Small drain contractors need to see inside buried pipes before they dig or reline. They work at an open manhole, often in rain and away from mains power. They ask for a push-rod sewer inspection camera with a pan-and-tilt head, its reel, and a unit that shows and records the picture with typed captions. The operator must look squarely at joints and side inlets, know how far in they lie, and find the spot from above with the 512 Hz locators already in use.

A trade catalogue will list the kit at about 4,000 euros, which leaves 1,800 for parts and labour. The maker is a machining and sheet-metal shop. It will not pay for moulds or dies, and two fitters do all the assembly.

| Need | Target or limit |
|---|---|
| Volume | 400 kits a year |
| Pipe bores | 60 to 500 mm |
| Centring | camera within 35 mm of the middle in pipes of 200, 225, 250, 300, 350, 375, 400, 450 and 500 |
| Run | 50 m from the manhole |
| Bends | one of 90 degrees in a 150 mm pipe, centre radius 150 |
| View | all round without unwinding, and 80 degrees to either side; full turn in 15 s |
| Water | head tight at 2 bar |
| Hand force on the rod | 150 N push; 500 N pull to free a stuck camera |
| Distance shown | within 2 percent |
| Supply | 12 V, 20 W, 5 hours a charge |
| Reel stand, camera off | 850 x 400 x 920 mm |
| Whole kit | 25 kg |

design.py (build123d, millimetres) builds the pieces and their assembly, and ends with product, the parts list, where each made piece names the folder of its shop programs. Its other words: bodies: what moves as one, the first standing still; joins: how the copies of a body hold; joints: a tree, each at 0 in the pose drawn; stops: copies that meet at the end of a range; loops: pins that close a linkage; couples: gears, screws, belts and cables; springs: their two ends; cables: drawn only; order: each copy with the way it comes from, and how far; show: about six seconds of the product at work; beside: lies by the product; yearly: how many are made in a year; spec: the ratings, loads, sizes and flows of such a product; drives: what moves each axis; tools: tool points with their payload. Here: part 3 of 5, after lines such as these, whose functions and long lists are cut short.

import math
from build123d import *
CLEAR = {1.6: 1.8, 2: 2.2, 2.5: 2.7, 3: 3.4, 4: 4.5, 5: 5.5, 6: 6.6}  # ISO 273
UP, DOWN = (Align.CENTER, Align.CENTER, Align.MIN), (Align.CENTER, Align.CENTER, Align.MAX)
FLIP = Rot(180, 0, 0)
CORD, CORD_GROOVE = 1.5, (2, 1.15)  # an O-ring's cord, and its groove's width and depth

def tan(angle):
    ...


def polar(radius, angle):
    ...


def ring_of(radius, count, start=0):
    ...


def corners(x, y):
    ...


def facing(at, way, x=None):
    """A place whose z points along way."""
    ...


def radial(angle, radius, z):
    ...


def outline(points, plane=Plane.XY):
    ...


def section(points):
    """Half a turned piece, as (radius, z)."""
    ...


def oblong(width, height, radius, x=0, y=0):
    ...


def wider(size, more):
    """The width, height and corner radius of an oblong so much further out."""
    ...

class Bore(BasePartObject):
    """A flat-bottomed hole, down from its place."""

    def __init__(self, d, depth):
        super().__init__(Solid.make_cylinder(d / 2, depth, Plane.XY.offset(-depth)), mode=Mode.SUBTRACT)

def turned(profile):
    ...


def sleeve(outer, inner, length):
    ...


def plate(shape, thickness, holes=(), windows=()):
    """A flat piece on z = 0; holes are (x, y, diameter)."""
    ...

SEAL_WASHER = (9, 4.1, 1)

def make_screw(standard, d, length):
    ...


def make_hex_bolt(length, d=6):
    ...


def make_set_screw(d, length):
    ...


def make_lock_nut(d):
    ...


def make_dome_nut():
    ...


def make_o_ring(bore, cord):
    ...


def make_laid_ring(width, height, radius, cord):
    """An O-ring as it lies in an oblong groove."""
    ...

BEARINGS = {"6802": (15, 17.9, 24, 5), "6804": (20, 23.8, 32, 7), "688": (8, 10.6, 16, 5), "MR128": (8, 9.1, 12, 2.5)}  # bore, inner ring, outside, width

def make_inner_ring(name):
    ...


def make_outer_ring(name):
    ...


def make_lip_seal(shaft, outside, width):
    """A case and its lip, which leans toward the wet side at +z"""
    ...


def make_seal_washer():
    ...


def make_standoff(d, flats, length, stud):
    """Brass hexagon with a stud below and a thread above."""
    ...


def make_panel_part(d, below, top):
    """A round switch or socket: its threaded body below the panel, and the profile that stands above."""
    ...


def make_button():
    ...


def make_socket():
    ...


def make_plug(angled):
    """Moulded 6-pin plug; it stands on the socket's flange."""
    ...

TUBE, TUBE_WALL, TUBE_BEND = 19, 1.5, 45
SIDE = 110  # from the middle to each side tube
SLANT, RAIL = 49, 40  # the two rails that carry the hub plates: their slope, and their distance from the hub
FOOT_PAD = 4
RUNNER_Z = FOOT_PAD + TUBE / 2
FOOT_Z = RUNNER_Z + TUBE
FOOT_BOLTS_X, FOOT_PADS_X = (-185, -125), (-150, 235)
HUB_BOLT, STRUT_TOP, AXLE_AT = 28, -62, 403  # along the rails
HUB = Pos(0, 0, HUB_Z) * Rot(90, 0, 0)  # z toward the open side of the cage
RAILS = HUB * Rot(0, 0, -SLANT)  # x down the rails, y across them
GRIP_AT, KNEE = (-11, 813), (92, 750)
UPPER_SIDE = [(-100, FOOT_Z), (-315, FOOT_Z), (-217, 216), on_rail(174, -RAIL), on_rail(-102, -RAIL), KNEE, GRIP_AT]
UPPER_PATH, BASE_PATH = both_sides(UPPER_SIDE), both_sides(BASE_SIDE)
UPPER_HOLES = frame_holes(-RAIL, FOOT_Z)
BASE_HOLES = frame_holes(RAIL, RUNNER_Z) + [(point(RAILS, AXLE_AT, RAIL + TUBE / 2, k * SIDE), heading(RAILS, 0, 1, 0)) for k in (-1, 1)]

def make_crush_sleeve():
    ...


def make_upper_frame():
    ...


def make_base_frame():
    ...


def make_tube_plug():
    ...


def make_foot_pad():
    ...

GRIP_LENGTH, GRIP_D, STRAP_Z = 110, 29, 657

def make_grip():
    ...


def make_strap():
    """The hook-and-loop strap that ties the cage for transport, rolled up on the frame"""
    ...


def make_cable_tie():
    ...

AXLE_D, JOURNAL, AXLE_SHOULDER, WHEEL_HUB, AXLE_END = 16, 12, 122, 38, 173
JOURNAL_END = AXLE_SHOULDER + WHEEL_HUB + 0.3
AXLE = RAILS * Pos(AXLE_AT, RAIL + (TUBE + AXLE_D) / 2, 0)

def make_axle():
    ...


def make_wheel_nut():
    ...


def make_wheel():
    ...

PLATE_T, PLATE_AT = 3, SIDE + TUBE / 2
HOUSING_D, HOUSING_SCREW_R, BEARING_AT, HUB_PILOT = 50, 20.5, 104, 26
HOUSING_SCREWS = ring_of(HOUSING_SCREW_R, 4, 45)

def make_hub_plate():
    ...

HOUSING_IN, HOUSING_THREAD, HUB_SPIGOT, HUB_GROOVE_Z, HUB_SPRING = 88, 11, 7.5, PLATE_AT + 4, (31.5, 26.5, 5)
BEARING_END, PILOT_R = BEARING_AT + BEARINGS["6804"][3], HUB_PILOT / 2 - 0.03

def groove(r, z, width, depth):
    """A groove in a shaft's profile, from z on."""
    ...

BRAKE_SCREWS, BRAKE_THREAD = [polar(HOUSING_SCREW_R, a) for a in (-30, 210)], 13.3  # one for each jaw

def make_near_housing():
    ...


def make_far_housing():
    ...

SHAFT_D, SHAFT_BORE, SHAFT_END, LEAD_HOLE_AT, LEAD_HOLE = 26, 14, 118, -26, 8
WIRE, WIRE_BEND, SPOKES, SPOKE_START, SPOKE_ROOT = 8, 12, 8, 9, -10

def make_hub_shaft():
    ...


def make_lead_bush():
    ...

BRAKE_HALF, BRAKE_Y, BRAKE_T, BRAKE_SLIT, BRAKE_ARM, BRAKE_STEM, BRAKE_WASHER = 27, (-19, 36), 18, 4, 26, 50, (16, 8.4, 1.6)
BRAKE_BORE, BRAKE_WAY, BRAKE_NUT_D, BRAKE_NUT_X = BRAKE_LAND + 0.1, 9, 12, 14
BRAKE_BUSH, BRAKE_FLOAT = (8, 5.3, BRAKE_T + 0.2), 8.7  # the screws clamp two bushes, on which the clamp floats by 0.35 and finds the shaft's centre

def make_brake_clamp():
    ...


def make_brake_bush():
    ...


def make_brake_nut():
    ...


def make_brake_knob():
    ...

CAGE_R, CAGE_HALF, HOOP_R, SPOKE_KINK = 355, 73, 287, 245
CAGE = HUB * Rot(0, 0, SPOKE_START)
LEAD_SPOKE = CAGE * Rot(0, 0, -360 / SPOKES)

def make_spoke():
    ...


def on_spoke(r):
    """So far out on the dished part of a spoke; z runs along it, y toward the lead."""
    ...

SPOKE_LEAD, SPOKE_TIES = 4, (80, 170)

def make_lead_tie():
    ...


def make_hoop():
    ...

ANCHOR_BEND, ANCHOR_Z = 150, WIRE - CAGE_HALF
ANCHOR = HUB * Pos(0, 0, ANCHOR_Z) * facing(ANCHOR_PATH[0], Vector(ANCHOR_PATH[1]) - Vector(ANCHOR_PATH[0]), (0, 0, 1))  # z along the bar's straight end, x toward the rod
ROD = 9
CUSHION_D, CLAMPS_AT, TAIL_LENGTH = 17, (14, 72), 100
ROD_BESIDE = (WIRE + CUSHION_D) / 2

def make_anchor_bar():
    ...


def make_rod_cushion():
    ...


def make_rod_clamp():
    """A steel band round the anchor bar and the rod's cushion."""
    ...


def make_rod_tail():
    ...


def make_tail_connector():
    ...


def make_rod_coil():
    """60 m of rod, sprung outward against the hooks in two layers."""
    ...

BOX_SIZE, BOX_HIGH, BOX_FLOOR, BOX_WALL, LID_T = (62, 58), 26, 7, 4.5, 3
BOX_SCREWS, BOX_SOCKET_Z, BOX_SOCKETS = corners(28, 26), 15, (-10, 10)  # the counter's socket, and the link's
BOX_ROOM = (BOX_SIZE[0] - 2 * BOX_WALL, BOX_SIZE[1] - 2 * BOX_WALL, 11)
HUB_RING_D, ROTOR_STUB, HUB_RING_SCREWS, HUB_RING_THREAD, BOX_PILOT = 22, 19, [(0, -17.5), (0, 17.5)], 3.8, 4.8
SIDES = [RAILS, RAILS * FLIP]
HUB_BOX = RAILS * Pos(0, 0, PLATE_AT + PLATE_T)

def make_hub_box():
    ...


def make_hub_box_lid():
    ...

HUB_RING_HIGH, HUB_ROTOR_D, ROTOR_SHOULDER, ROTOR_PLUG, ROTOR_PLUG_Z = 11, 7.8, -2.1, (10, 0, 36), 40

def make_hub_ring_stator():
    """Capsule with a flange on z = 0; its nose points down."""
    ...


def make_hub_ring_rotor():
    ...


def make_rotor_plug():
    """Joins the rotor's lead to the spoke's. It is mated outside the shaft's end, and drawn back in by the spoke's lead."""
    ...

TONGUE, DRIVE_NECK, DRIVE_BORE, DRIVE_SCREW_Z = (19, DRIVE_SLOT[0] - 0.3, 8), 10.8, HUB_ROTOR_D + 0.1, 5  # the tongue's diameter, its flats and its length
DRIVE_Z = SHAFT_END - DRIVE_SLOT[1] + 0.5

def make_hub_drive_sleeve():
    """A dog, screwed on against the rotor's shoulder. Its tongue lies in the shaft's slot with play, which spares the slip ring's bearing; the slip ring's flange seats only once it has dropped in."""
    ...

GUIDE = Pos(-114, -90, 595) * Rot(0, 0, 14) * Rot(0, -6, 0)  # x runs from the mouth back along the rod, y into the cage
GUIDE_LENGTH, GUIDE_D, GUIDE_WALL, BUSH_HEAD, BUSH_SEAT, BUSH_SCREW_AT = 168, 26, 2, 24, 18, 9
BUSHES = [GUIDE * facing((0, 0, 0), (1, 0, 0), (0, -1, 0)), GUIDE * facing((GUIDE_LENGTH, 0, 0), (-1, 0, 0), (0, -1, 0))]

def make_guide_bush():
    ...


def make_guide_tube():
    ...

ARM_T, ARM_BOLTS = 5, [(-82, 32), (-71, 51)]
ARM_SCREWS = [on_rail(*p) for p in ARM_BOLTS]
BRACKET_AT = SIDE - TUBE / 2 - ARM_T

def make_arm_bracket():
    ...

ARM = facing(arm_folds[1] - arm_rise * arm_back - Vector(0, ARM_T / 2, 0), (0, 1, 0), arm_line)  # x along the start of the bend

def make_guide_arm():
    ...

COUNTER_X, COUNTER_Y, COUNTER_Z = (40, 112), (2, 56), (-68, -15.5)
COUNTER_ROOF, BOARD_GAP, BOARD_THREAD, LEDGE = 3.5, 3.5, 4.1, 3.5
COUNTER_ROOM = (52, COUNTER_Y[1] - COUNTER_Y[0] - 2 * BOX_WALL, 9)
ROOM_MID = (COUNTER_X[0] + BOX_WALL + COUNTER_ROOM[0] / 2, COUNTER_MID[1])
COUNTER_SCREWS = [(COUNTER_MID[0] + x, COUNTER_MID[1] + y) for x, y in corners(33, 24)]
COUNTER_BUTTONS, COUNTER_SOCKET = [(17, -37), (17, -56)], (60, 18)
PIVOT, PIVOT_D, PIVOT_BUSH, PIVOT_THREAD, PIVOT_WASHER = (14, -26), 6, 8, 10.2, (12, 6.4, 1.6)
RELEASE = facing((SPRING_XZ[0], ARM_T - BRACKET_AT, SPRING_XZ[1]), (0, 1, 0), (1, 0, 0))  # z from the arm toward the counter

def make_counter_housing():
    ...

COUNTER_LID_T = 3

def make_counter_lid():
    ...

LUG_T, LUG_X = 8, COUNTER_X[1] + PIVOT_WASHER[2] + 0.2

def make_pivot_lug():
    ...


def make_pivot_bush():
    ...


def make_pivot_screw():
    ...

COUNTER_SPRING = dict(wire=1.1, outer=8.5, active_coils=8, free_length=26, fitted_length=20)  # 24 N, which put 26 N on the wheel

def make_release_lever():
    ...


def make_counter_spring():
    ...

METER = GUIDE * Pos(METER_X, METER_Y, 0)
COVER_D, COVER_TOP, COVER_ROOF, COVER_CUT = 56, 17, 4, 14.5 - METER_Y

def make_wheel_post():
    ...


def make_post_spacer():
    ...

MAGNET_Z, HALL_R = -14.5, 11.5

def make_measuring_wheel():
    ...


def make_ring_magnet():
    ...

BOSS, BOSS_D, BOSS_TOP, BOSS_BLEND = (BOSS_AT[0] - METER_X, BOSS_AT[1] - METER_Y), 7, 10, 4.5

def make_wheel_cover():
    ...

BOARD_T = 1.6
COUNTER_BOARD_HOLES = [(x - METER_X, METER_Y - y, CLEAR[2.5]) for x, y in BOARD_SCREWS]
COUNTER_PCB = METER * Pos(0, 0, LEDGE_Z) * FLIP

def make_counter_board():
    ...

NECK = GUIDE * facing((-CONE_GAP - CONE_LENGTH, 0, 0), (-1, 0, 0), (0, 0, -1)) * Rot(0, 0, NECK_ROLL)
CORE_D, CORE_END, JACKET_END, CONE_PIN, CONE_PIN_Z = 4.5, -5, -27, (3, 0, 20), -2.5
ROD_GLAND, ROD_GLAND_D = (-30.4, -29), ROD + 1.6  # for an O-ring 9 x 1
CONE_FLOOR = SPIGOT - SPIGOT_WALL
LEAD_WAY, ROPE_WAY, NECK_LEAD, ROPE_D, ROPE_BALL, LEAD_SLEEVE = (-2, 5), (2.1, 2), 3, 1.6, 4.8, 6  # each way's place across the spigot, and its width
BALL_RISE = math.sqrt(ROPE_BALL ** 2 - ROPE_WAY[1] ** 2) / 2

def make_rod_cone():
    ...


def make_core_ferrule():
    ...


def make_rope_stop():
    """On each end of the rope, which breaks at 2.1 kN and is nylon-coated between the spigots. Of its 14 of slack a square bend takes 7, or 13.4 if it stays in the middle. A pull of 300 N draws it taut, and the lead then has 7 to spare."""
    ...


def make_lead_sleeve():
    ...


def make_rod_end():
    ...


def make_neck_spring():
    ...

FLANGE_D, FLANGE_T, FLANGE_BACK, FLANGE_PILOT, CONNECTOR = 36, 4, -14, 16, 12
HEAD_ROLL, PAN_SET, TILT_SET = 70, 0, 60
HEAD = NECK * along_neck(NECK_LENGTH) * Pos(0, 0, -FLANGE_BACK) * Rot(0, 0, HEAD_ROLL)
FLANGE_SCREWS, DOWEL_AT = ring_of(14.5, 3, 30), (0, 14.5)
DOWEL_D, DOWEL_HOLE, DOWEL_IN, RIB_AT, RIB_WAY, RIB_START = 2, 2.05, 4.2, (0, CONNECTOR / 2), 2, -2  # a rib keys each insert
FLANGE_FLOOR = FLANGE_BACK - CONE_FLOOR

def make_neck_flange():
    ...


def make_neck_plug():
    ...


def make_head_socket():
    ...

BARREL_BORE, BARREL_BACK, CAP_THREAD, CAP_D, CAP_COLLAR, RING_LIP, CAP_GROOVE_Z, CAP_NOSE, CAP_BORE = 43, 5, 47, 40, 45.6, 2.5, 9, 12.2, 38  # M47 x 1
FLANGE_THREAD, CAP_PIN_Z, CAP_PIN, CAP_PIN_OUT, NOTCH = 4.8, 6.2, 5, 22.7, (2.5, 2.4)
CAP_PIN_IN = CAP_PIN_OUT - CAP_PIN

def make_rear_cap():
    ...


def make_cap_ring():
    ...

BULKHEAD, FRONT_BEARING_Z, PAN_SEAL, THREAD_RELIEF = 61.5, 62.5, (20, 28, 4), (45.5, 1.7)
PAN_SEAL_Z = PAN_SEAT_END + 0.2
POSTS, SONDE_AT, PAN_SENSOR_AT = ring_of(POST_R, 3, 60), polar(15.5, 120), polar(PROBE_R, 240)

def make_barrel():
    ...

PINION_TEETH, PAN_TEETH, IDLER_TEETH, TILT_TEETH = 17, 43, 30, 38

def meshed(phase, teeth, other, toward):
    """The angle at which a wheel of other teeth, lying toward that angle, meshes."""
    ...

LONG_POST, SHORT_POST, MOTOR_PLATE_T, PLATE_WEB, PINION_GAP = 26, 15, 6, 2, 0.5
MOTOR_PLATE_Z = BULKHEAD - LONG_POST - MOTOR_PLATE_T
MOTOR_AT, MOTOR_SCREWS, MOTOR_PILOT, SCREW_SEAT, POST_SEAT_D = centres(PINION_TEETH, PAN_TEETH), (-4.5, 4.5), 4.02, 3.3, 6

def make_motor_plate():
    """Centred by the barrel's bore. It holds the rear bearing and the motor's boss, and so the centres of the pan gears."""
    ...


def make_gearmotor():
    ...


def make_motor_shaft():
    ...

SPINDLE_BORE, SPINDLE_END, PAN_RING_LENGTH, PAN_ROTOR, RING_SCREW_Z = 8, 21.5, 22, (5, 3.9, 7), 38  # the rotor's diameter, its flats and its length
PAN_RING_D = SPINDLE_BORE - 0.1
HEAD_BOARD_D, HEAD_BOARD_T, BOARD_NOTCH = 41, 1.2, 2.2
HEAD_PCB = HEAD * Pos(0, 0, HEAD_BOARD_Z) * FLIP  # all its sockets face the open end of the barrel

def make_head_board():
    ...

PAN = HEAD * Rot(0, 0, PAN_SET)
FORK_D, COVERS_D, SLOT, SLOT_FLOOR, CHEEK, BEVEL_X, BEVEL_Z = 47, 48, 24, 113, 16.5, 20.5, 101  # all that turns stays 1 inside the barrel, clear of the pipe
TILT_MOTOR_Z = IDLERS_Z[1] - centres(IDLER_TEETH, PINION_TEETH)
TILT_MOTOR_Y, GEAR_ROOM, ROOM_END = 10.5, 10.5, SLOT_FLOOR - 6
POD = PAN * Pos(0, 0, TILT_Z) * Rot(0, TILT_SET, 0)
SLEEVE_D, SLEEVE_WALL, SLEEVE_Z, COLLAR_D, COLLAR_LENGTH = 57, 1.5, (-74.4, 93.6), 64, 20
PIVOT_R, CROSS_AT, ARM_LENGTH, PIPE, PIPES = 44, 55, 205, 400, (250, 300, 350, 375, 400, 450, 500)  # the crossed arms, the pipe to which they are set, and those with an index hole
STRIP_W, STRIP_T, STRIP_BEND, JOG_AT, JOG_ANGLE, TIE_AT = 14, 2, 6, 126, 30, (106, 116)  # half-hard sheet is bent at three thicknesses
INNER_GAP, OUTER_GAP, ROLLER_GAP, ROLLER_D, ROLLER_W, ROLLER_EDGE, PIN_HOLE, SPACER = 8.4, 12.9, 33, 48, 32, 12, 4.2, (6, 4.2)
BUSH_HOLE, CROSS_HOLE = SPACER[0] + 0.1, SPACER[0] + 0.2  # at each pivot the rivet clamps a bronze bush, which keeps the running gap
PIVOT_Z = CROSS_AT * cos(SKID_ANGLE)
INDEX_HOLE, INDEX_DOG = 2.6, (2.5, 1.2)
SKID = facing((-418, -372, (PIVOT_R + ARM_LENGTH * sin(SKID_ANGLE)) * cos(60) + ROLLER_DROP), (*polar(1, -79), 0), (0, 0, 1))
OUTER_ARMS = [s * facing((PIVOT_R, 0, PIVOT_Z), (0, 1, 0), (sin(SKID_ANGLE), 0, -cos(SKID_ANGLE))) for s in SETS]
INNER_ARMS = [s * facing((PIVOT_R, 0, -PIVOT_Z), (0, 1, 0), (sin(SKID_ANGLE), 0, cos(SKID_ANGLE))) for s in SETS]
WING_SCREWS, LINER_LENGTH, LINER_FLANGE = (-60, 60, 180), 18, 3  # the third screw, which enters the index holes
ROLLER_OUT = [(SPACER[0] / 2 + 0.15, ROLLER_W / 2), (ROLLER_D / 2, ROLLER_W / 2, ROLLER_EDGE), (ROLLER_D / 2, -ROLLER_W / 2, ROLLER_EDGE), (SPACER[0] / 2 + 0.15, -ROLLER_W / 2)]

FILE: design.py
def strip(gap, crossing):
    """One side of an arm, cranked out to pass the roller."""
    rise, t, r = (ROLLER_GAP - gap) / 2, STRIP_T, STRIP_BEND
    top, shift, end = JOG_AT + rise / tan(JOG_ANGLE), t * tan(JOG_ANGLE / 2), ARM_LENGTH + STRIP_W
    side = [(-STRIP_W, 0), (JOG_AT, 0, r + t), (top, rise, r), (end, rise), (end, rise + t), (top - shift, rise + t, r + t), (JOG_AT - shift, t, r), (-STRIP_W, t)]
    with BuildPart() as part:
        extrude(outline(side, Plane.XZ), amount=STRIP_W, both=True)
        extrude(outline(oblong(ARM_LENGTH + STRIP_W, STRIP_W, STRIP_W / 2, ARM_LENGTH / 2)), amount=ROLLER_GAP, mode=Mode.INTERSECT)
        with Locations(*[(x, 0) for x in (0, *TIE_AT, ARM_LENGTH)]):
            Hole(PIN_HOLE / 2)
        with Locations((CROSS_AT, 0)):
            Hole(crossing / 2)
    return part.part


def make_inner_strip():
    return strip(INNER_GAP, CROSS_HOLE)


def make_outer_strip():
    return strip(OUTER_GAP, PIN_HOLE)


def make_inner_spacer():
    return sleeve(*SPACER, INNER_GAP)


def make_outer_spacer():
    return sleeve(*SPACER, OUTER_GAP)


def make_inner_bush():
    return sleeve(*SPACER, INNER_GAP)


def make_outer_bush():
    return sleeve(*SPACER, OUTER_GAP)


def make_roller_axle():
    return sleeve(*SPACER, ROLLER_GAP)


def make_roller():
    return turned(ROLLER_OUT)


def make_wing_screw(dog=False):
    tip = [(0, -INDEX_DOG[1]), (INDEX_DOG[0] / 2, -INDEX_DOG[1]), (INDEX_DOG[0] / 2, 0)] if dog else [(0, 0)]
    with BuildPart() as part:  # DIN 316
        revolve(section([*tip, (2.1, 0), (2.5, 0.4), (2.5, 12), (4.5, 12), (3.5, 18), (0, 18)]), Axis.Z)
        extrude(outline([(3, 13), (12, 18, 3), (10, 26, 3), (0, 17), (-10, 26, 3), (-12, 18, 3), (-3, 13)], Plane.YZ), amount=1, both=True)
    return part.part


# ---------------------------------------------------------------- recorder case
CASE = Pos(-51, -459, 0) * Rot(0, 0, -12)
CASE_RIM, CASE_TOP, CASE_BOTTOM, CASE_WALL, CASE_HIGH, LID_DEEP = (338, 224), (330, 216), (318, 204), 3, 84, 38
HINGE_Y, HINGE_LUGS, LID_OPEN, LATCH_X, HANDLE_X = 122, (-120, -76, 76, 120), 128, 101, 62
LID = CASE * Pos(0, HINGE_Y, CASE_HIGH) * Rot(180 - LID_OPEN, 0, 0)  # y up the lid, z out of its rim
PANEL_SIZE, PANEL_T, PANEL_Z, LID_PANEL_Z = (320, 206), 2, 70, -8
PANEL = CASE * Pos(0, 0, PANEL_Z)
LID_PANEL = LID * Pos(0, 0, LID_PANEL_Z)
PANEL_SCREWS = [(146, 90), (-146, 90), (-154, -84), (134, -96)]
LID_SCREWS = corners(139, 84)
LID_SCREWS = [(x, HINGE_Y + y) for x, y in LID_SCREWS] + [(0, 28)]
TRAY_Z, TRAY_T, TRAY_SCREWS = 10, 3, corners(130, 76)


def tub(rim_z, floor_z):
    """Either half of the case, from its rim to its floor."""
    way = math.copysign(1, floor_z - rim_z)
    level = lambda size, less, z: outline(oblong(size[0] - 2 * less, size[1] - 2 * less, 24 - less), Plane.XY.offset(z))
    with BuildPart() as part:
        loft([level(CASE_TOP, 0, rim_z + 8 * way), level(CASE_BOTTOM, 0, floor_z)])
        fillet(part.edges().group_by(Axis.Z)[-1 if way > 0 else 0], 6)
        extrude(outline(oblong(*CASE_RIM, 26), Plane.XY.offset(rim_z)), amount=8 * way, dir=(0, 0, 1))
        loft([level(CASE_TOP, CASE_WALL, rim_z), level(CASE_BOTTOM, CASE_WALL, floor_z - CASE_WALL * way)], mode=Mode.SUBTRACT)
    return part.part


def rim_band(width):
    """The base's tongue, or the lid's groove."""
    edge = lambda k: outline(oblong(*wider((*CASE_RIM, 26), (k * width - 7) / 2)))
    return edge(1) - edge(-1)


def padlock_eye(side, z):
    """Beside a latch; y runs out from the wall."""
    return Pos(0, 0, z) * plate([(side * (LATCH_X + 13), 0), (side * (LATCH_X + 13), 14), (side * (LATCH_X + 27), 14, 6), (side * (LATCH_X + 29), 0)], 3, [(side * (LATCH_X + 21), 9, 4)])


VALVE_Z = 58


def make_case_base():
    hinge = Pos(0, HINGE_Y, CASE_HIGH)
    with BuildPart() as part:
        add(tub(CASE_HIGH, 0))
        extrude(Pos(0, 0, CASE_HIGH) * rim_band(1.5), amount=1, dir=(0, 0, 1))
        with Locations(facing((0, 2.5 - CASE_TOP[1] / 2, VALVE_Z), (0, -1, 0), (1, 0, 0))):
            add(turned([(0, 0), (13, 0), (12, 6), (10, 6), (10, 3), (8.5, 3), (8.5, 7, 1.5), (0, 7)]))  # the pressure valve
            with Locations((0, 0, 7)):
                Box(12, 2, 2.4, mode=Mode.SUBTRACT)
        for k in (-1, 1):
            with Locations(Pos(0, -CASE_TOP[1] / 2, CASE_HIGH) * FLIP):
                add(padlock_eye(k, 1))
            extrude(outline([(CASE_TOP[1] / 2, 66), (HINGE_Y + 5, 76), (HINGE_Y + 5, CASE_HIGH), 5, (HINGE_Y - 5, CASE_HIGH), (CASE_TOP[1] / 2, CASE_HIGH)], Plane.YZ.offset(k * 100)), amount=45, both=True)
            with Locations((k * (CASE_RIM[0] / 2 + 1), -62, CASE_HIGH)):
                Box(8, 62, 8, align=DOWN)
            with Locations(*[(k * x, -CASE_TOP[1] / 2 + 1, CASE_HIGH - 2) for x in (LATCH_X - 17, LATCH_X + 17)]):
                Box(3, 15, 34, align=(Align.CENTER, Align.MAX, Align.MAX))
            with Locations(*[(k * x, -CASE_TOP[1] / 2 + 2, 66) for x in (HANDLE_X - 15.5, HANDLE_X + 15.5)]):
                Box(4, 19, 20, align=(Align.CENTER, Align.MAX, Align.MAX))
        with Locations(*[hinge * Pos(x, 0, 0) for x in HINGE_LUGS]):
            Box(4.6, 20.4, 10.4, mode=Mode.SUBTRACT)
            Cylinder(1.5, 6, rotation=(0, 90, 0))
        with Locations(*[hinge * Rot(180 - LID_OPEN, 0, 0) * Pos(x, 2.5, -4.5) for x in HINGE_LUGS]):
            Box(8, 9, 3, align=DOWN)  # the lid's stops
        for places, top, thread in ((PANEL_SCREWS, PANEL_Z - PANEL_T, 3), (TRAY_SCREWS, TRAY_Z, 4)):
            with Locations(*[(*p, top) for p in places]):
                Cylinder(4.5, top - 2.5, align=DOWN)
                Bore(thread, 7)
    return part.part


def make_case_lid():
    with BuildPart() as part:
        with Locations((0, HINGE_Y)):
            add(tub(0, -LID_DEEP))
        extrude(Pos(0, HINGE_Y) * rim_band(2.5), amount=1.5, dir=(0, 0, -1), mode=Mode.SUBTRACT)
        for x in HINGE_LUGS:
            extrude(outline([(0, -4.5), (14, -4.5), (14, 0), (4.5, 0), 4.5, (-4.5, 0), 4.5], Plane.YZ.offset(x)), amount=2, both=True)
        with Locations(Rot(0, 90, 0)):
            Cylinder(1.65, CASE_RIM[0], mode=Mode.SUBTRACT)
        top = HINGE_Y + CASE_TOP[1] / 2
        for k in (-1, 1):
            for x in (LATCH_X - 17, LATCH_X + 13):
                extrude(outline([(top - 1, -1), (top + 19, -1, 4), (top + 19, -12, 4), (top - 4, -28)], Plane.YZ.offset(k * x)), amount=1.5, both=True)
            with Locations((0, top)):
                add(padlock_eye(k, -4))
            with Locations((k * (CASE_RIM[0] / 2 + 0.5), HINGE_Y + 56, 0)):
                Box(5, 36, 8, align=DOWN)
        with Locations(*[(*p, LID_PANEL_Z - PANEL_T) for p in LID_SCREWS]):
            Cylinder(4, LID_DEEP + LID_PANEL_Z - PANEL_T - 2.5, align=DOWN)
            Bore(3, 7)
    return part.part


def make_case_handle():
    with BuildPart() as part:
        half = [(HANDLE_X + 13.5, 4), (HANDLE_X + 13.5, -26, 8), (46, -54, 8)]
        inner = [(42, -38, 4), (HANDLE_X - 13.5, -30), (HANDLE_X - 13.5, 4)]
        extrude(outline(half + [(-x, *p) for x, *p in half[::-1]] + [(-x, *p) for x, *p in inner[::-1]] + inner), amount=5, both=True)
        fillet(part.edges().filter_by(Plane.XY).filter_by(lambda e: e.center().Y < 3), 2.5)
        with Locations(*[Pos(k * HANDLE_X, 0, 0) * Rot(0, 90, 0) for k in (-1, 1)]):
            Cylinder(7, 27)
        with Locations((0, -39, 0)):
            with GridLocations(12, 0, 7, 1):
                Cylinder(3, 9)  # the grip's ribs
    return part.part


def make_case_latch():
    with BuildPart() as part:
        extrude(outline([(3, -3, 2.5), (3, 4, 2.5), (-44, 4), (-50, 9), (-56, 9), (-56, 5), (-52, 5), (-45, -3)], Plane.YZ), amount=15.5, both=True)
        with Locations(*[(x, y, 4) for x in (-8, 8) for y in (-12, -30)]):
            Box(9, 12, 4, mode=Mode.SUBTRACT)
        with Locations((0, -53, 9)):
            with GridLocations(6, 0, 5, 1):
                Box(1.5, 6, 2)
    return part.part


KEYS_AT, KEYS_SIZE, KEY_PITCH = (-11, -45), (268, 100), 18.3
KEY_ROWS = [(9, [14.5 / 15] * 15), (18, [1] * 13 + [1.5]), (18, [1.5] + [1] * 13), (18, [1.75] + [1] * 11 + [1.75]), (18, [2.25] + [1] * 10 + [2.25]), (18, [1] * 4 + [5.25, 1.25, 1])]
ARROW_KEYS = [(-1, 0), (0, 0), (1, 0), (0, 1)]  # half as high, at the end of the last row
KEYBOARD_SCREWS = [(-110, 10), (88, 10), (-150, -60), (128, -60)]
GREEN_BUTTONS = [(149, 56 - k * 17.7) for k in range(9)]
LINK_AT, RED_AT, BNC_AT, POWER_AT, JOYSTICK_AT, CHARGE_AT, ROCKER_AT, GAUGE_AT = (-132, 26), (-37, 34), (-105, 50), (-27, 68), (117, 60), (79, 85), (76, 48), (48, 32)
AUX_AT, RCA_AT, AUDIO_AT, LAMPS_AT, USB_AT = [(-56, 68), (4, 68)], [(-85, 55), (-85, 26)], [(-107, 83), (-107, 26)], [(-12, 32), (17, 32)], [(48, 67), (48, 51)]
PANEL_GROMMET, LID_GROMMET, GROMMET_HOLE = (-128, 72), (-126, 28), 9
JOYSTICK_SCREWS = [(JOYSTICK_AT[0] + x, JOYSTICK_AT[1] + y) for x, y in corners(16, 16)]
USB_SIZE, GAUGE_SIZE, ROCKER_SIZE, SLIDER_SIZE, SLIDER_AT = (14, 7), (22, 8), (12.9, 19.2), (9, 5), (28, 32)
PANEL_SHAPE = oblong(*PANEL_SIZE, 20)
PANEL_HOLES = [*[(*p, CLEAR[3]) for p in PANEL_SCREWS], *[(*p, CLEAR[2.5]) for p in KEYBOARD_SCREWS + JOYSTICK_SCREWS], *[(*p, 12.2) for p in (*GREEN_BUTTONS, LINK_AT, RED_AT)], *[(*p, 16.2) for p in (*AUX_AT, POWER_AT)],
               *[(*p, 6.2) for p in RCA_AT + AUDIO_AT], *[(*p, 3.2) for p in LAMPS_AT], (*BNC_AT, 10.2), (*CHARGE_AT, 8.2), (*JOYSTICK_AT, 28.4), (*PANEL_GROMMET, GROMMET_HOLE)]
PANEL_WINDOWS = [oblong(*KEYS_SIZE, 2, *KEYS_AT)] + [[(p[0] + x, p[1] + y) for x, y in corners(size[0] / 2, size[1] / 2)] for p, size in (*[(p, USB_SIZE) for p in USB_AT], (GAUGE_AT, GAUGE_SIZE), (ROCKER_AT, ROCKER_SIZE), (SLIDER_AT, SLIDER_SIZE))]


def make_control_panel():
    return plate(PANEL_SHAPE, PANEL_T, PANEL_HOLES, PANEL_WINDOWS)


def make_keyboard():
    """Hangs under the panel by its rim, which lies on z = 0."""
    with BuildPart() as part:
        extrude(outline(oblong(KEYS_SIZE[0] + 3, KEYS_SIZE[1] + 3, 3, *KEYS_AT)), amount=-7)
        with Locations(*KEYBOARD_SCREWS):
            Cylinder(4.5, 7, align=DOWN)
            Bore(2.5, 5)
        with BuildSketch():
            y = KEYS_AT[1] + KEYS_SIZE[1] / 2 - 0.5
            for high, row in KEY_ROWS:
                x = KEYS_AT[0] - sum(KEY_ROWS[0][1]) * KEY_PITCH / 2
                for wide in row:
                    with Locations((x + wide * KEY_PITCH / 2, y - high / 2)):
                        Rectangle(wide * KEY_PITCH - 2.4, high - 2.4)
                    x += wide * KEY_PITCH
                y -= high
            with Locations(*[(x + (1.5 + u) * KEY_PITCH, y + (1 + 2 * v) * high / 4) for u, v in ARROW_KEYS]):
                Rectangle(KEY_PITCH - 2.4, high / 2 - 2)
        extrude(amount=6)
    return part.part


def make_aux_socket():
    return make_panel_part(16, 7, [(9.5, 0), (9.5, 1.5), (8, 1.5), (8, 9), (6.6, 9), (6.6, 3), (0, 3)])


def make_power_button():
    return make_panel_part(16, 14, [(9, 0), (9, 3), (8, 4), (6.2, 4), (6.2, 3), (0, 3)])


def make_video_socket():
    return make_panel_part(10, 9, [(6, 0), (6, 2), (4.8, 2), (4.8, 15), (4.1, 15), (4.1, 8), (0, 8)])


def make_phono_socket():
    return make_panel_part(6, 7, [(5, 0), (5, 2), (4.15, 2), (4.15, 10), (1.7, 10), (1.7, 3), (0, 3)])

def make_audio_socket():
    return make_panel_part(6, 9, [(5, 0), (5, 2), (1.8, 2), (1.8, 0.5), (0, 0.5)])


def make_charging_jack():
    return turned([(0, -13), (3.25, -13), (3.25, -8), (4, -8), (4, 0), (5, 0), (5, 2), (2.85, 2), (2.85, -7), (1, -7), (1, 1), (0, 1)])


def make_indicator():
    with BuildPart() as part:
        revolve(section([(0, 0), (1.9, 0), (1.9, 1), (1.5, 1), (1.5, 3.7), 1.5, (0, 5.2)]), Axis.Z)
        Box(3, 0.5, 4, align=DOWN)
    return part.part


def snap_in(size, deep, rim):
    """A rectangular part that snaps into the panel, with a barb on two sides."""
    with BuildPart() as part:
        Box(size[0] - 0.2, size[1] - 0.2, deep, align=DOWN)
        Box(size[0] + 2, size[1] + 2, rim, align=UP)
        reach = size[1] / 2 + 0.5
        extrude(outline([(reach, -PANEL_T - 0.1), (-reach, -PANEL_T - 0.1), (0.7 - reach, -PANEL_T - 5), (reach - 0.7, -PANEL_T - 5)], Plane.YZ), amount=2, both=True)
    return part.part


def make_usb_socket():
    with BuildPart() as part:
        add(snap_in(USB_SIZE, 16, 1))
        with Locations((0, 0, 1)):
            Box(12.5, 5.1, 9, align=DOWN, mode=Mode.SUBTRACT)  # USB type A
            with Locations((0, 1, -1)):
                Box(11, 1.8, 9, align=DOWN)
    return part.part


def make_battery_gauge():
    with BuildPart() as part:
        add(snap_in(GAUGE_SIZE, 12, 1))
        with Locations((0, 0, 1)):
            with GridLocations(4.4, 0, 5, 1):
                Box(3.6, 6, 0.5, align=UP)
    return part.part


def make_main_switch():
    with BuildPart() as part:
        add(snap_in(ROCKER_SIZE, 11, 2))
        extrude(outline([(-8.3, 2), (8.3, 2), (8.3, 5), (0, 3.2), (-8.3, 3)], Plane.YZ), amount=5, both=True)
        with Locations((0, 0, -11)):
            Box(4.8, 7.8, 6, align=DOWN)
    return part.part


def make_slide_switch():
    with BuildPart() as part:
        add(snap_in(SLIDER_SIZE, 9, 0.6))
        with Locations((2, 0, 0.6)):
            Box(3, 3, 3, align=UP)
    return part.part


def make_joystick_base():
    with BuildPart() as part:
        extrude(outline(oblong(40, 40, 4)), amount=-24)
        revolve(section([(0, 0), (14, 0), (14, 4), (12, 5), (11, 8), (8, 10), (0, 10)]), Axis.Z)
        revolve(section([(0, -4.05), 6.05, (5.2, 5.1), (7, 10), (0, 10)]), Axis.Z, mode=Mode.SUBTRACT)
        with Locations(*corners(16, 16)):
            Bore(2.5, 6)
    return part.part


def make_joystick_lever():
    return turned([(0, -6), 6, (2.5, 5.454), (2.5, 14), (4.5, 16), (7, 36, 3), (0, 38)])


def make_grommet():
    r = GROMMET_HOLE / 2
    return turned([(2.6, -PANEL_T - 1.5), (r + 1, -PANEL_T - 1.5), (r + 1, -PANEL_T), (r, -PANEL_T), (r, 0), (r + 2.5, 0), (r + 2.5, 3, 2), (2.6, 3)])


SPEAKERS, STICK_HOLE, SCREEN_Y, SCREEN, MONITOR, BEZEL, BEZEL_T = [(-139, 93), (139, 93)], (JOYSTICK_AT[0], HINGE_Y - JOYSTICK_AT[1]), 120, (162, 122), (176, 138), (196, 158), 5
MONITOR_SCREWS = [(x, SCREEN_Y + y) for x, y in corners(93, 74)]
LID_PANEL_SHAPE = oblong(*PANEL_SIZE, 20, 0, HINGE_Y)
LID_PANEL_HOLES = [*[(*p, CLEAR[3]) for p in LID_SCREWS], *[(*p, CLEAR[2.5]) for p in MONITOR_SCREWS], *[(*p, 24.2) for p in SPEAKERS], (*LID_GROMMET, GROMMET_HOLE)]
LID_PANEL_WINDOWS = [oblong(MONITOR[0] + 1, MONITOR[1] + 1, 2, 0, SCREEN_Y), oblong(20, 27, 10, *STICK_HOLE)]


def make_lid_panel():
    return plate(LID_PANEL_SHAPE, PANEL_T, LID_PANEL_HOLES, LID_PANEL_WINDOWS)


HINGE_HIGH, HINGE_PAD, HINGE_IN, FLAP_T = 2.5, 2, 3.5, 1.5


def make_monitor():
    with BuildPart() as part:
        extrude(outline(oblong(*BEZEL, 2)), amount=BEZEL_T)
        extrude(outline(oblong(*MONITOR, 3)), amount=-20)
        with Locations((0, BEZEL[1] / 2 - HINGE_IN - 5, BEZEL_T)):
            Box(54, 14, HINGE_PAD, align=UP)
        with Locations((0, 0, BEZEL_T)):
            Box(*SCREEN, 3, align=DOWN, mode=Mode.SUBTRACT)
        with BuildSketch(Plane.XY.offset(BEZEL_T)):
            with Locations((0, 9 - BEZEL[1] / 2)):
                with GridLocations(17, 0, 5, 1):
                    Ellipse(6, 3)
            with Locations((53, 9 - BEZEL[1] / 2)):
                Circle(1.5)  # the power lamp
        extrude(amount=0.8)
        with Locations(*[Pos(x, y - SCREEN_Y) * FLIP for x, y in MONITOR_SCREWS]):
            Bore(2.5, 4)
    return part.part


def make_screen():
    with BuildPart() as part:
        Box(SCREEN[0] - 2.4, SCREEN[1] - 2.4, 1.5, align=UP)
    return part.part


def make_speaker():
    with BuildPart() as part:
        revolve(section([(0, -12), (8, -12), (12, -6), (12, 0), (15, 0), (15, 2.5, 1.5), (11, 2.5), (11, 1.5), 30, (0, 3.5)]), Axis.Z)
        with Locations((0, 0, 4), *[(*p, 4) for p in ring_of(4, 6) + ring_of(8, 12)]):
            Bore(2, 3.5)
    return part.part


SIDE_OPEN, TOP_OPEN, FLAP_DEEP = 90, 110, 60
MONITOR_AT = LID_PANEL * Pos(0, SCREEN_Y, 0)
SHADE_HINGES = [MONITOR_AT * Pos(0, BEZEL[1] / 2 - HINGE_IN, BEZEL_T + HINGE_PAD + HINGE_HIGH),
                *[MONITOR_AT * Pos(k * (BEZEL[0] / 2 - HINGE_IN), -2, BEZEL_T + HINGE_HIGH) * Rot(0, 0, -90 * k) for k in (-1, 1)]]  # top, left, right; each flap folds toward -y
SHADE_OPEN = (TOP_OPEN, SIDE_OPEN, SIDE_OPEN)
FLAPS = [at * Rot(-angle, 0, 0) for at, angle in zip(SHADE_HINGES, SHADE_OPEN)]
TOP_FLAP = [(BEZEL[0] / 2, 1.5), (-BEZEL[0] / 2, 1.5), (-BEZEL[0] / 2, -FLAP_DEEP, 3), (BEZEL[0] / 2, -FLAP_DEEP, 3)]
SIDE_FLAP = [(73, 1.5), (-75, 1.5), (-75, -10, 3), (-38, -FLAP_DEEP + 2, 5), (73, -FLAP_DEEP + 2, 3)]


def make_top_flap():
    return plate(TOP_FLAP, FLAP_T)


def make_side_flap():
    return plate(SIDE_FLAP, FLAP_T)


def make_hinge_base():
    with BuildPart() as part:
        with Locations((0, 1, -HINGE_HIGH)):
            Box(50, 11.5, 1, align=(Align.CENTER, Align.MAX, Align.MIN))
        with Locations((0, -1, 0)):
            Box(20.4, 5, 6, mode=Mode.SUBTRACT)
        with Locations(*[Pos(k * 17.6, 0, 0) * Rot(0, 90, 0) for k in (-1, 1)]):
            Cylinder(2, 14.8)
        with Locations(*[(k * 17.6, -9, -1.5) for k in (-1, 1)]):
            Box(4, 3, 4, align=UP)  # the flap lies on these when folded
        Cylinder(1, 30, rotation=(0, 90, 0))
    return part.part


def make_hinge_leaf():
    with BuildPart() as part:
        with Locations((0, 0, HINGE_HIGH)):
            Box(20, 14, 1, align=(Align.CENTER, Align.MAX, Align.MAX))
        Cylinder(2, 20, rotation=(0, 90, 0))
        Cylinder(1, 20, rotation=(0, 90, 0), mode=Mode.SUBTRACT)
    return part.part


TRAY = CASE * Pos(0, 0, TRAY_Z + TRAY_T)
BATTERY, BATTERY_AT, DRIVE_AT, RECORDER_AT, CONSOLE_AT, MODULE_SIZE, CONSOLE_GAP = (112, 68, 38), (-62, -42), (72, -36), (72, 38), (-56, 40), (100, 70), 8
STRAP_T, STRAP_BEND, STRAP_W, STRAP_FOOT = 1.5, 1.5, 40, 16
STRAP_HALF = BATTERY[0] / 2 + 0.5
STRAP_SCREWS = [(k * (STRAP_HALF + STRAP_T + 10), 0) for k in (-1, 1)]
MODULE_SCREWS, CONSOLE_SCREWS = corners(38.3, 30.9), corners(55, 25)  # 2.5 inch drive, SFF-8201
TRAY_SHAPE = oblong(280, 172, 8)
shifted = lambda at, points: [(at[0] + x, at[1] + y) for x, y in points]
TRAY_HOLES = [(*p, CLEAR[4]) for p in TRAY_SCREWS] + [(*p, CLEAR[3]) for at in (DRIVE_AT, RECORDER_AT) for p in shifted(at, MODULE_SCREWS)]
TRAY_TAPPED = shifted(BATTERY_AT, STRAP_SCREWS) + shifted(CONSOLE_AT, CONSOLE_SCREWS)


def make_tray():
    return plate(TRAY_SHAPE, TRAY_T, TRAY_HOLES + [(*p, 3) for p in TRAY_TAPPED])


def make_battery():
    with BuildPart() as part:
        extrude(outline(oblong(BATTERY[0], BATTERY[2], 9, 0, BATTERY[2] / 2), Plane.XZ), amount=BATTERY[1] / 2, both=True)
    return part.part


def make_battery_strap():
    x, top, t, r = STRAP_HALF, BATTERY[2], STRAP_T, STRAP_BEND
    half = [(x, top, r), (x, 0, r + t), (x + t + STRAP_FOOT, 0), (x + t + STRAP_FOOT, t), (x + t, t, r), (x + t, top + t, r + t)]
    with BuildPart() as part:
        extrude(outline(half + [(-u, *p) for u, *p in half[::-1]], Plane.XZ), amount=STRAP_W / 2, both=True)
        with Locations(*STRAP_SCREWS):
            Hole(CLEAR[3] / 2)
    return part.part


def make_module(high):
    with BuildPart() as part:
        extrude(outline(oblong(*MODULE_SIZE, 2)), amount=high)
        with Locations(*[Pos(*p) * FLIP for p in MODULE_SCREWS]):
            Bore(3, 4)
    return part.part


CONSOLE_BOARD, CONSOLE_BOARD_HOLES = oblong(120, 60, 3), [(*p, 3.2) for p in CONSOLE_SCREWS]
CONSOLE_PCB = TRAY * Pos(*CONSOLE_AT, CONSOLE_GAP)


def make_console_board():
    return plate(CONSOLE_BOARD, BOARD_T, CONSOLE_BOARD_HOLES)


# ---------------------------------------------------------------- leads and charger that lie by the case
CHARGER, CHARGER_SIZE = Pos(176, -612, 0) * Rot(0, 0, -14), (104, 46, 30)
HANKS = [Pos(250, -474, 0) * Rot(0, 0, -16), Pos(212, -526, 0) * Rot(0, 0, -9), Pos(190, -568, 0) * Rot(0, 0, -14)]  # test lead, spare link lead, charger lead
ADAPTER = facing((160, -473, 16), (*polar(1, -8), 0))
MAINS_PLUG = Pos(258, -668, 0) * Rot(0, 0, -8)


def make_charger():
    with BuildPart() as part:
        Box(*CHARGER_SIZE, align=UP)
        fillet(part.edges(), 4)
        with Locations(*[facing((k * CHARGER_SIZE[0] / 2, 0, 15), (k, 0, 0)) for k in (-1, 1)]):
            Cone(6, 3.5, 10, align=UP)
    return part.part


def make_mains_plug():
    with BuildPart() as part:
        extrude(outline([(-26, -5), (-10, -7), (0, -17.5, 4), (16, -17.5, 3), (16, 17.5, 3), (0, 17.5, 4), (-10, 7), (-26, 5)]), amount=14)
        with Locations(*[facing((16, y, 7), (1, 0, 0)) for y in (-9.5, 9.5)]):
            Cylinder(2, 19, align=UP)  # CEE 7/16
    return part.part


CHARGER_PLUG = HANKS[2] * facing((16, 0, 4.5), (-1, 0, 0))


def make_charger_plug():
    ribs = [p for z in (2, 5, 8) for p in groove(3.5, z, 1.5, 0.8)]
    return turned([(0, 0), (3.5, 0), *ribs, (3.5, 11), (4.5, 12), (4.5, 28), (2.75, 28), (2.75, 38), (1.05, 38), (1.05, 29), (0, 29)])  # 5.5 x 2.1


def make_test_adapter():
    return turned([(0, 0), (6, 0), (6, 8), (16, 8), (16, 13), (11, 15), (8.5, 26), (9.5, 26), (9.5, 36), (7.5, 36), (7.5, 46), (0, 46)])


def make_lead_wrap():
    with BuildPart() as part:
        extrude(outline(oblong(40, 26, 11, 0, 13), Plane.YZ) - outline(oblong(37, 23, 9.5, 0, 13), Plane.YZ), amount=10, both=True)
    return part.part


# ---------------------------------------------------------------- places
def copies(piece, places):
    return [place * piece for place in places]


def on(frames, points, z=0, turn=Location()):
    return [frame * Pos(*p, z) * turn for frame in (frames if isinstance(frames, list) else [frames]) for p in points]


def cheek(side, x, z, y=CHEEK):
    """On the fork's drive side (1) or wire side (-1), facing out, with x along the head."""
    return PAN * facing((x, side * y, z), (0, side, 0), (0, 0, 1))


FRAME_ENDS = [facing(path[k], Vector(path[k]) - Vector(path[1 + 3 * k])) for path in (UPPER_PATH, BASE_PATH) for k in (0, -1)]
CRUSH_SLEEVES = [facing(at - way * TUBE, way) for at, way in BASE_HOLES + UPPER_HOLES]
HUB_BOLTS = [side * Pos(*p, 0) for side in SIDES for p in corners(HUB_BOLT, RAIL)]
FOOT_BOLTS = [Pos(x, k * SIDE, 0) for x in FOOT_BOLTS_X for k in (-1, 1)]
AXLE_BOLTS = [AXLE * facing((0, 0, k * SIDE), (0, 1, 0)) for k in (-1, 1)]
WHEELS = [AXLE * Rot(0, 0, SLANT + 13), AXLE * FLIP]
rise = (Vector(UPPER_SIDE[5]) - Vector(UPPER_SIDE[4])).normalized()
on_riser = lambda z: facing((KNEE[0] + (z - KNEE[1]) * rise.X / rise.Y, -SIDE, z), (rise.X, 0, rise.Y), (0, 1, 0))
TIES = [on_riser(470) * Rot(0, 0, 100), RAILS * facing((-42, -RAIL, SIDE), (1, 0, 0), (0, -1, 0))]
BRAKE_CLAMP, BRAKE_BUSHES = SIDES[1] * Pos(0, 0, HOUSING_IN - (BRAKE_T + BRAKE_BUSH[2]) / 2), SIDES[1] * Pos(0, 0, HOUSING_IN - BRAKE_BUSH[2])
BRAKE = BRAKE_CLAMP * facing((-BRAKE_HALF - BRAKE_WASHER[2], BRAKE_ARM, BRAKE_T / 2), (-1, 0, 0), (0, 1, 0))
HUB_RING = HUB_BOX * Pos(0, 0, BOX_FLOOR)
HUB_DRIVE = LEAD_SPOKE * Pos(0, 0, DRIVE_Z)
DRIVE_SCREW = HUB_DRIVE * radial(0, HUB_ROTOR_D / 2 + 5, DRIVE_SCREW_Z)
HUB_SOCKETS = [HUB_BOX * facing((BOX_SIZE[0] / 2, y, BOX_SOCKET_Z), (1, 0, 0), (0, -1, 0)) for y in BOX_SOCKETS]
ANGLED = HUB_SOCKETS[0] * Rot(0, 0, 20)
COUNTER_LID = GUIDE * Pos(0, 0, COUNTER_Z[0] - COUNTER_LID_T)
COUNTER_PLUG = COUNTER_LID * Pos(*COUNTER_SOCKET) * FLIP
COUNTER_KEYS = [GUIDE * facing((COUNTER_X[0], *p), (-1, 0, 0)) for p in COUNTER_BUTTONS]
COUNTER_PIVOT = GUIDE * facing((COUNTER_X[1], *PIVOT), (1, 0, 0))
PIVOT_LUG_AT = GUIDE * facing((LUG_X, 0, 0), (1, 0, 0), (0, 1, 0))
UNDER_ROOF = METER * Pos(0, 0, COUNTER_Z[1] - COUNTER_ROOF) * FLIP
LINK = PANEL * Pos(*LINK_AT) * Rot(0, 0, 186)
STICK = PANEL * Pos(*JOYSTICK_AT)
KEYHOLES = [NECK * Pos(0, 0, CONE_FLOOR), HEAD * Pos(0, 0, FLANGE_FLOOR) * FLIP]  # z runs into the spring
PLATE_FRONT = HEAD * Pos(0, 0, MOTOR_PLATE_Z + MOTOR_PLATE_T)
PAN_MOTOR = PLATE_FRONT * Pos(MOTOR_AT, 0, 0) * FLIP
PAN_GEAR = PAN * Rot(0, 0, 90)
PAN_PINION = Rot(0, 0, -meshed(PAN_SET + 90, PAN_TEETH, PINION_TEETH, 0))
RING_SCREW = PAN * radial(-90, PAN_RING_D / 2 + 3, RING_SCREW_Z)
TILT_MOTOR = cheek(1, 0, TILT_MOTOR_Z, TILT_MOTOR_Y)
TRUNNIONS = [POD * facing((0, 0, 0), (0, k, 0), (0, 0, k)) for k in (1, -1)]
IDLER_TURNS = [meshed(TILT_SET, TILT_TEETH, IDLER_TEETH, 180)]
IDLER_TURNS.append(meshed(IDLER_TURNS[0], IDLER_TEETH, IDLER_TEETH, 180))
TILT_PINION = Rot(0, 0, meshed(IDLER_TURNS[1], IDLER_TEETH, PINION_TEETH, 180))
COVERS = [PAN * facing((0, k * CHEEK, 0), (0, k, 0), (-k, 0, 0)) for k in (1, -1)]
ARMS = [(arm, OUTER_GAP) for arm in OUTER_ARMS] + [(arm, INNER_GAP) for arm in INNER_ARMS]
CLAMPS = [SKID * radial(a, SLEEVE_D / 2, -PIVOT_Z) for a in WING_SCREWS]
SMALL_NUTS = GREEN_BUTTONS + [RED_AT, LINK_AT]
UNDER = PANEL * Pos(0, 0, -PANEL_T)

if __name__ == "__main__":
    assembly = Compound(children=[
        Location() * make_base_frame(),  # Base frame-1
        Location() * make_upper_frame(),  # Upper frame-1
        *copies(make_crush_sleeve(), CRUSH_SLEEVES),  # Crush sleeve
        *copies(make_tube_plug(), FRAME_ENDS),  # Tube plug
        *copies(make_foot_pad(), [facing((x, k * SIDE, RUNNER_Z), (1, 0, 0), (0, 1, 0)) for x in FOOT_PADS_X for k in (-1, 1)]),  # Foot pad
        *copies(make_screw("ISO7380", 6, 45), [at * Pos(0, 0, FOOT_PAD) * FLIP for at in FOOT_BOLTS]),  # Foot bolt
        *copies(make_dome_nut(), [at * Pos(0, 0, FOOT_Z + TUBE / 2) for at in FOOT_BOLTS]),  # Dome nut
        facing((GRIP_AT[0], 0, GRIP_AT[1]), (0, 1, 0)) * make_grip(),  # Grip-1
        on_riser(STRAP_Z) * Rot(0, 0, 90) * make_strap(),  # Strap-1
        *copies(make_cable_tie(), TIES),  # Cable tie
        AXLE * make_axle(),  # Axle-1
        *copies(make_hex_bolt(45), [at * Pos(0, 0, AXLE_D / 2) for at in AXLE_BOLTS]),  # Axle bolt
        *copies(make_lock_nut(6), [at * Pos(0, 0, -AXLE_D / 2 - TUBE) * FLIP for at in AXLE_BOLTS]),  # Axle lock nut
        *copies(make_wheel(), [at * Pos(0, 0, AXLE_SHOULDER + 0.15 + WHEEL_HUB / 2) for at in WHEELS]),  # Wheel
        *copies(make_wheel_nut(), [at * Pos(0, 0, JOURNAL_END) for at in WHEELS]),  # Wheel nut
        *copies(make_hub_plate(), [side * Pos(0, 0, PLATE_AT) for side in SIDES]),  # Hub plate
        *copies(make_hex_bolt(35), [at * Pos(0, 0, PLATE_AT + PLATE_T) for at in HUB_BOLTS[:2]]),  # Bracket bolt
        *copies(make_hex_bolt(30), [at * Pos(0, 0, PLATE_AT + PLATE_T) for at in HUB_BOLTS[2:]]),  # Hub bolt
        *copies(make_lock_nut(6), [at * Pos(0, 0, BRACKET_AT + ARM_T * (k > 1)) * FLIP for k, at in enumerate(HUB_BOLTS)]),  # Hub lock nut
        SIDES[0] * make_near_housing(),  # Near housing-1
        SIDES[1] * make_far_housing(),  # Far housing-1
        *copies(make_seal_washer(), [*on(HUB_RING, HOUSING_SCREWS), UNDER_ROOF]),  # Seal washer
        *copies(make_screw("ISO7380", 4, 20), on(HUB_RING, HOUSING_SCREWS, SEAL_WASHER[2])),  # Near housing screw
        *copies(make_screw("ISO7380", 4, 12), on(SIDES[1], HOUSING_SCREWS, PLATE_AT + PLATE_T)),  # Far housing screw
        *copies(make_inner_ring("6804"), [side * Pos(0, 0, BEARING_AT) for side in SIDES]),  # Hub bearing inner
        *copies(make_outer_ring("6804"), [side * Pos(0, 0, BEARING_AT) for side in SIDES]),  # Hub bearing outer
        SIDES[0] * Pos(0, 0, HOUSING_IN + 4.5) * FLIP * make_lip_seal(SHAFT_D, BEARINGS["6804"][2], 4),  # Hub seal-1
        SIDES[0] * Pos(0, 0, HUB_GROOVE_Z + CORD_GROOVE[0] / 2) * make_o_ring(23, CORD),  # Pilot seal-1
        SIDES[1] * Pos(0, 0, BEARING_END) * sleeve(*HUB_SPRING),  # Hub wave spring-1
        BRAKE_CLAMP * make_brake_clamp(),  # Brake clamp-1
        *copies(make_brake_bush(), on(BRAKE_BUSHES, BRAKE_SCREWS)),  # Brake bush
        *copies(make_screw("ISO7380", 5, 30), on(BRAKE_BUSHES, BRAKE_SCREWS, 0, FLIP)),  # Brake clamp screw
        BRAKE * Pos(0, 0, -BRAKE_WASHER[2] - BRAKE_HALF - BRAKE_NUT_X) * make_brake_nut(),  # Brake nut-1
        BRAKE * FLIP * sleeve(*BRAKE_WASHER),  # Brake washer-1
        BRAKE * make_brake_knob(),  # Brake knob-1
        LEAD_SPOKE * make_hub_shaft(),  # Hub shaft-1
        LEAD_SPOKE * radial(0, SHAFT_D / 2, LEAD_HOLE_AT) * make_lead_bush(),  # Lead bush-1
        *copies(make_spoke(), [CAGE * Rot(0, 0, k * 360 / SPOKES) for k in range(SPOKES)]),  # Spoke
        *copies(make_lead_tie(), [on_spoke(r) for r in SPOKE_TIES]),  # Lead tie
        CAGE * Pos(0, 0, CAGE_HALF) * make_hoop(),  # Hoop-1
        HUB * Pos(0, 0, ANCHOR_Z) * make_anchor_bar(),  # Anchor bar-1
        *copies(make_rod_cushion(), [ANCHOR * Pos(ROD_BESIDE, 0, z - 8) for z in CLAMPS_AT]),  # Rod cushion
        *copies(make_rod_clamp(), [ANCHOR * Pos(0, 0, z) for z in CLAMPS_AT]),  # Rod clamp
        ANCHOR * Pos(ROD_BESIDE, 0, 0) * make_rod_tail(),  # Rod tail-1
        ANCHOR * Pos(ROD_BESIDE, 0, TAIL_LENGTH - 12) * make_tail_connector(),  # Tail connector-1
        CAGE * make_rod_coil(),  # Rod coil-1
        HUB_BOX * make_hub_box(),  # Hub box-1
        HUB_BOX * Pos(0, 0, BOX_HIGH - CORD_GROOVE[1] / 2) * make_laid_ring(*wider(BOX_ROOM, BOX_WALL / 2), CORD),  # Hub lid seal-1
        HUB_BOX * Pos(0, 0, BOX_HIGH) * make_hub_box_lid(),  # Hub box lid-1
        *copies(make_screw("ISO7045", 2.5, 8), on(HUB_BOX, BOX_SCREWS, BOX_HIGH + LID_T)),  # Hub lid screw
        HUB_RING * make_hub_ring_stator(),  # Hub slip ring-1
        HUB_RING * make_hub_ring_rotor(),  # Hub slip ring rotor-1
        HUB_DRIVE * make_hub_drive_sleeve(),  # Hub drive sleeve-1
        DRIVE_SCREW * make_set_screw(3, 5),  # Hub drive screw-1
        RAILS * Pos(0, 0, ROTOR_PLUG_Z) * make_rotor_plug(),  # Rotor plug-1
        *copies(make_screw("ISO7045", 3, 5), on(HUB_RING, HUB_RING_SCREWS, 2)),  # Hub ring screw
        *copies(make_socket(), [*HUB_SOCKETS, COUNTER_PLUG]),  # Socket
        *copies(make_plug(False), [at * Pos(0, 0, 1.5) for at in (HUB_SOCKETS[1], COUNTER_PLUG)]),  # Straight plug
        ANGLED * Pos(0, 0, 1.5) * make_plug(True),  # Angled plug-1
        RAILS * Pos(0, 0, BRACKET_AT) * make_arm_bracket(),  # Arm bracket-1
        ARM * make_guide_arm(),  # Guide arm-1
        *copies(make_screw("ISO7380", 5, 20), [facing((x, -BRACKET_AT - ARM_T, z), (0, -1, 0)) for x, z in ARM_SCREWS]),  # Arm screw
        *copies(make_lock_nut(5), [facing((x, ARM_T - BRACKET_AT, z), (0, 1, 0)) for x, z in ARM_SCREWS]),  # Arm nut
        GUIDE * make_guide_tube(),  # Guide tube-1
        *copies(make_guide_bush(), BUSHES),  # Guide bush
        *copies(make_hex_bolt(6, 4), [at * radial(0, GUIDE_D / 2, BUSH_HEAD + BUSH_SCREW_AT) for at in BUSHES]),  # Bush screw
        PIVOT_LUG_AT * make_pivot_lug(),  # Pivot lug-1
        PIVOT_LUG_AT * Pos(*PIVOT) * make_pivot_bush(),  # Pivot bush-1
        COUNTER_PIVOT * make_pivot_screw(),  # Pivot screw-1
        COUNTER_PIVOT * Pos(0, 0, 0.1) * sleeve(*PIVOT_WASHER),  # Pivot washer-1
        GUIDE * make_counter_housing(),  # Counter housing-1
        GUIDE * Pos(*ROOM_MID, COUNTER_Z[0] + CORD_GROOVE[1] / 2) * make_laid_ring(*wider(COUNTER_ROOM, BOX_WALL / 2), CORD),  # Counter lid seal-1
        COUNTER_LID * make_counter_lid(),  # Counter lid-1
        *copies(make_screw("ISO7045", 2.5, 8), on(COUNTER_LID, COUNTER_SCREWS, 0, FLIP)),  # Counter lid screw
        *copies(make_button(), COUNTER_KEYS),  # Counter button
        COUNTER_PCB * make_counter_board(),  # Counter board-1
        *copies(make_screw("ISO7045", 2.5, 5), on(COUNTER_PCB, [p[:2] for p in COUNTER_BOARD_HOLES], BOARD_T)),  # Counter board screw
        METER * make_wheel_post(),  # Wheel post-1
        UNDER_ROOF * Pos(0, 0, SEAL_WASHER[2]) * make_screw("ISO7380", 4, 10),  # Post screw-1
        *copies(make_inner_ring("688"), [METER * Pos(0, 0, z) for z in (-5, 0)]),  # Wheel bearing inner
        *copies(make_outer_ring("688"), [METER * Pos(0, 0, z) for z in (-5, 0)]),  # Wheel bearing outer
        METER * make_measuring_wheel(),  # Measuring wheel-1
        METER * Pos(0, 0, MAGNET_Z) * make_ring_magnet(),  # Ring magnet-1
        METER * Pos(0, 0, 5) * make_post_spacer(),  # Post spacer-1
        METER * make_wheel_cover(),  # Wheel cover-1
        METER * Pos(0, 0, COVER_TOP) * make_screw("ISO10642", 4, 10),  # Wheel cover screw-1
        METER * Pos(*BOSS, BOSS_TOP) * make_screw("ISO4762", 2.5, 30),  # Boss screw-1
        RELEASE * make_release_lever(),  # Release lever-1
        RELEASE * make_counter_spring(),  # Counter spring-1
        RELEASE * Pos(0, 0, COUNTER_SPRING["fitted_length"]) * sleeve(9, 4.3, 0.8),  # Spring washer-1
        RELEASE * Pos(0, 0, COUNTER_SPRING["fitted_length"] + 0.8) * make_lock_nut(4),  # Spring nut-1
        NECK * make_rod_end(),  # Rod end-1
        NECK * make_core_ferrule(),  # Core ferrule-1
        NECK * make_rod_cone(),  # Rod cone-1
        NECK * Pos(0, 0, sum(ROD_GLAND) / 2) * make_o_ring(ROD, 1),  # Rod seal-1
        NECK * radial(0, -CONE_PIN[2] / 2, CONE_PIN_Z) * sleeve(*CONE_PIN),  # Cone pin-1
        *copies(make_rope_stop(), [at * Pos(ROPE_WAY[0], 0, -BALL_RISE) for at in KEYHOLES]),  # Rope stop
        *copies(make_lead_sleeve(), [at * Pos(LEAD_WAY[0], 0, 0) for at in KEYHOLES]),  # Lead sleeve
        NECK * make_neck_spring(),  # Neck spring-1
        HEAD * make_neck_flange(),  # Neck flange-1
        HEAD * make_neck_plug(),  # Neck plug-1
        *copies(make_screw("ISO4762", 2.5, 8), on(HEAD, FLANGE_SCREWS, -FLANGE_T, FLIP)),  # Flange screw

        HEAD * Pos(0, 0, 0.6) * make_o_ring(FLANGE_PILOT, CORD),  # Flange seal-1
        HEAD * make_rear_cap(),  # Rear cap-1
        HEAD * Pos(*DOWEL_AT, DOWEL_IN) * FLIP * sleeve(DOWEL_D, 0, 8),  # Flange dowel-1
        HEAD * radial(0, CAP_PIN_IN, CAP_PIN_Z) * sleeve(DOWEL_D, 0, CAP_PIN),  # Cap pin-1
        HEAD * make_head_socket(),  # Head socket-1
        HEAD * Pos(0, 0, CAP_GROOVE_Z + CORD_GROOVE[0] / 2) * make_o_ring(40, CORD),  # Cap seal-1
        HEAD * make_cap_ring(),  # Cap ring-1
        HEAD * make_barrel(),  # Barrel-1
        *copies(make_inner_ring("6802"), [HEAD * Pos(0, 0, z) for z in (FRONT_BEARING_Z, MOTOR_PLATE_Z)]),  # Pan bearing inner
        *copies(make_outer_ring("6802"), [HEAD * Pos(0, 0, z) for z in (FRONT_BEARING_Z, MOTOR_PLATE_Z)]),  # Pan bearing outer
        HEAD * Pos(0, 0, PAN_SEAL_Z) * make_lip_seal(*PAN_SEAL),  # Pan seal-1
        *copies(make_standoff(2.5, 4.5, LONG_POST, 6), on(HEAD, POSTS, BULKHEAD, FLIP)),  # Long standoff
        HEAD * Pos(0, 0, MOTOR_PLATE_Z) * make_motor_plate(),  # Motor plate-1
        *copies(make_standoff(2.5, 4.5, SHORT_POST, 6), on(PLATE_FRONT, POSTS, -PLATE_WEB, FLIP)),  # Short standoff
        HEAD_PCB * make_head_board(),  # Head board-1
        *copies(make_screw("ISO7045", 2.5, 5), on(HEAD_PCB, POSTS, HEAD_BOARD_T)),  # Head board screw
        PAN_MOTOR * make_gearmotor(),  # Pan motor-1
        PAN_MOTOR * PAN_PINION * make_motor_shaft(),  # Pan motor shaft-1
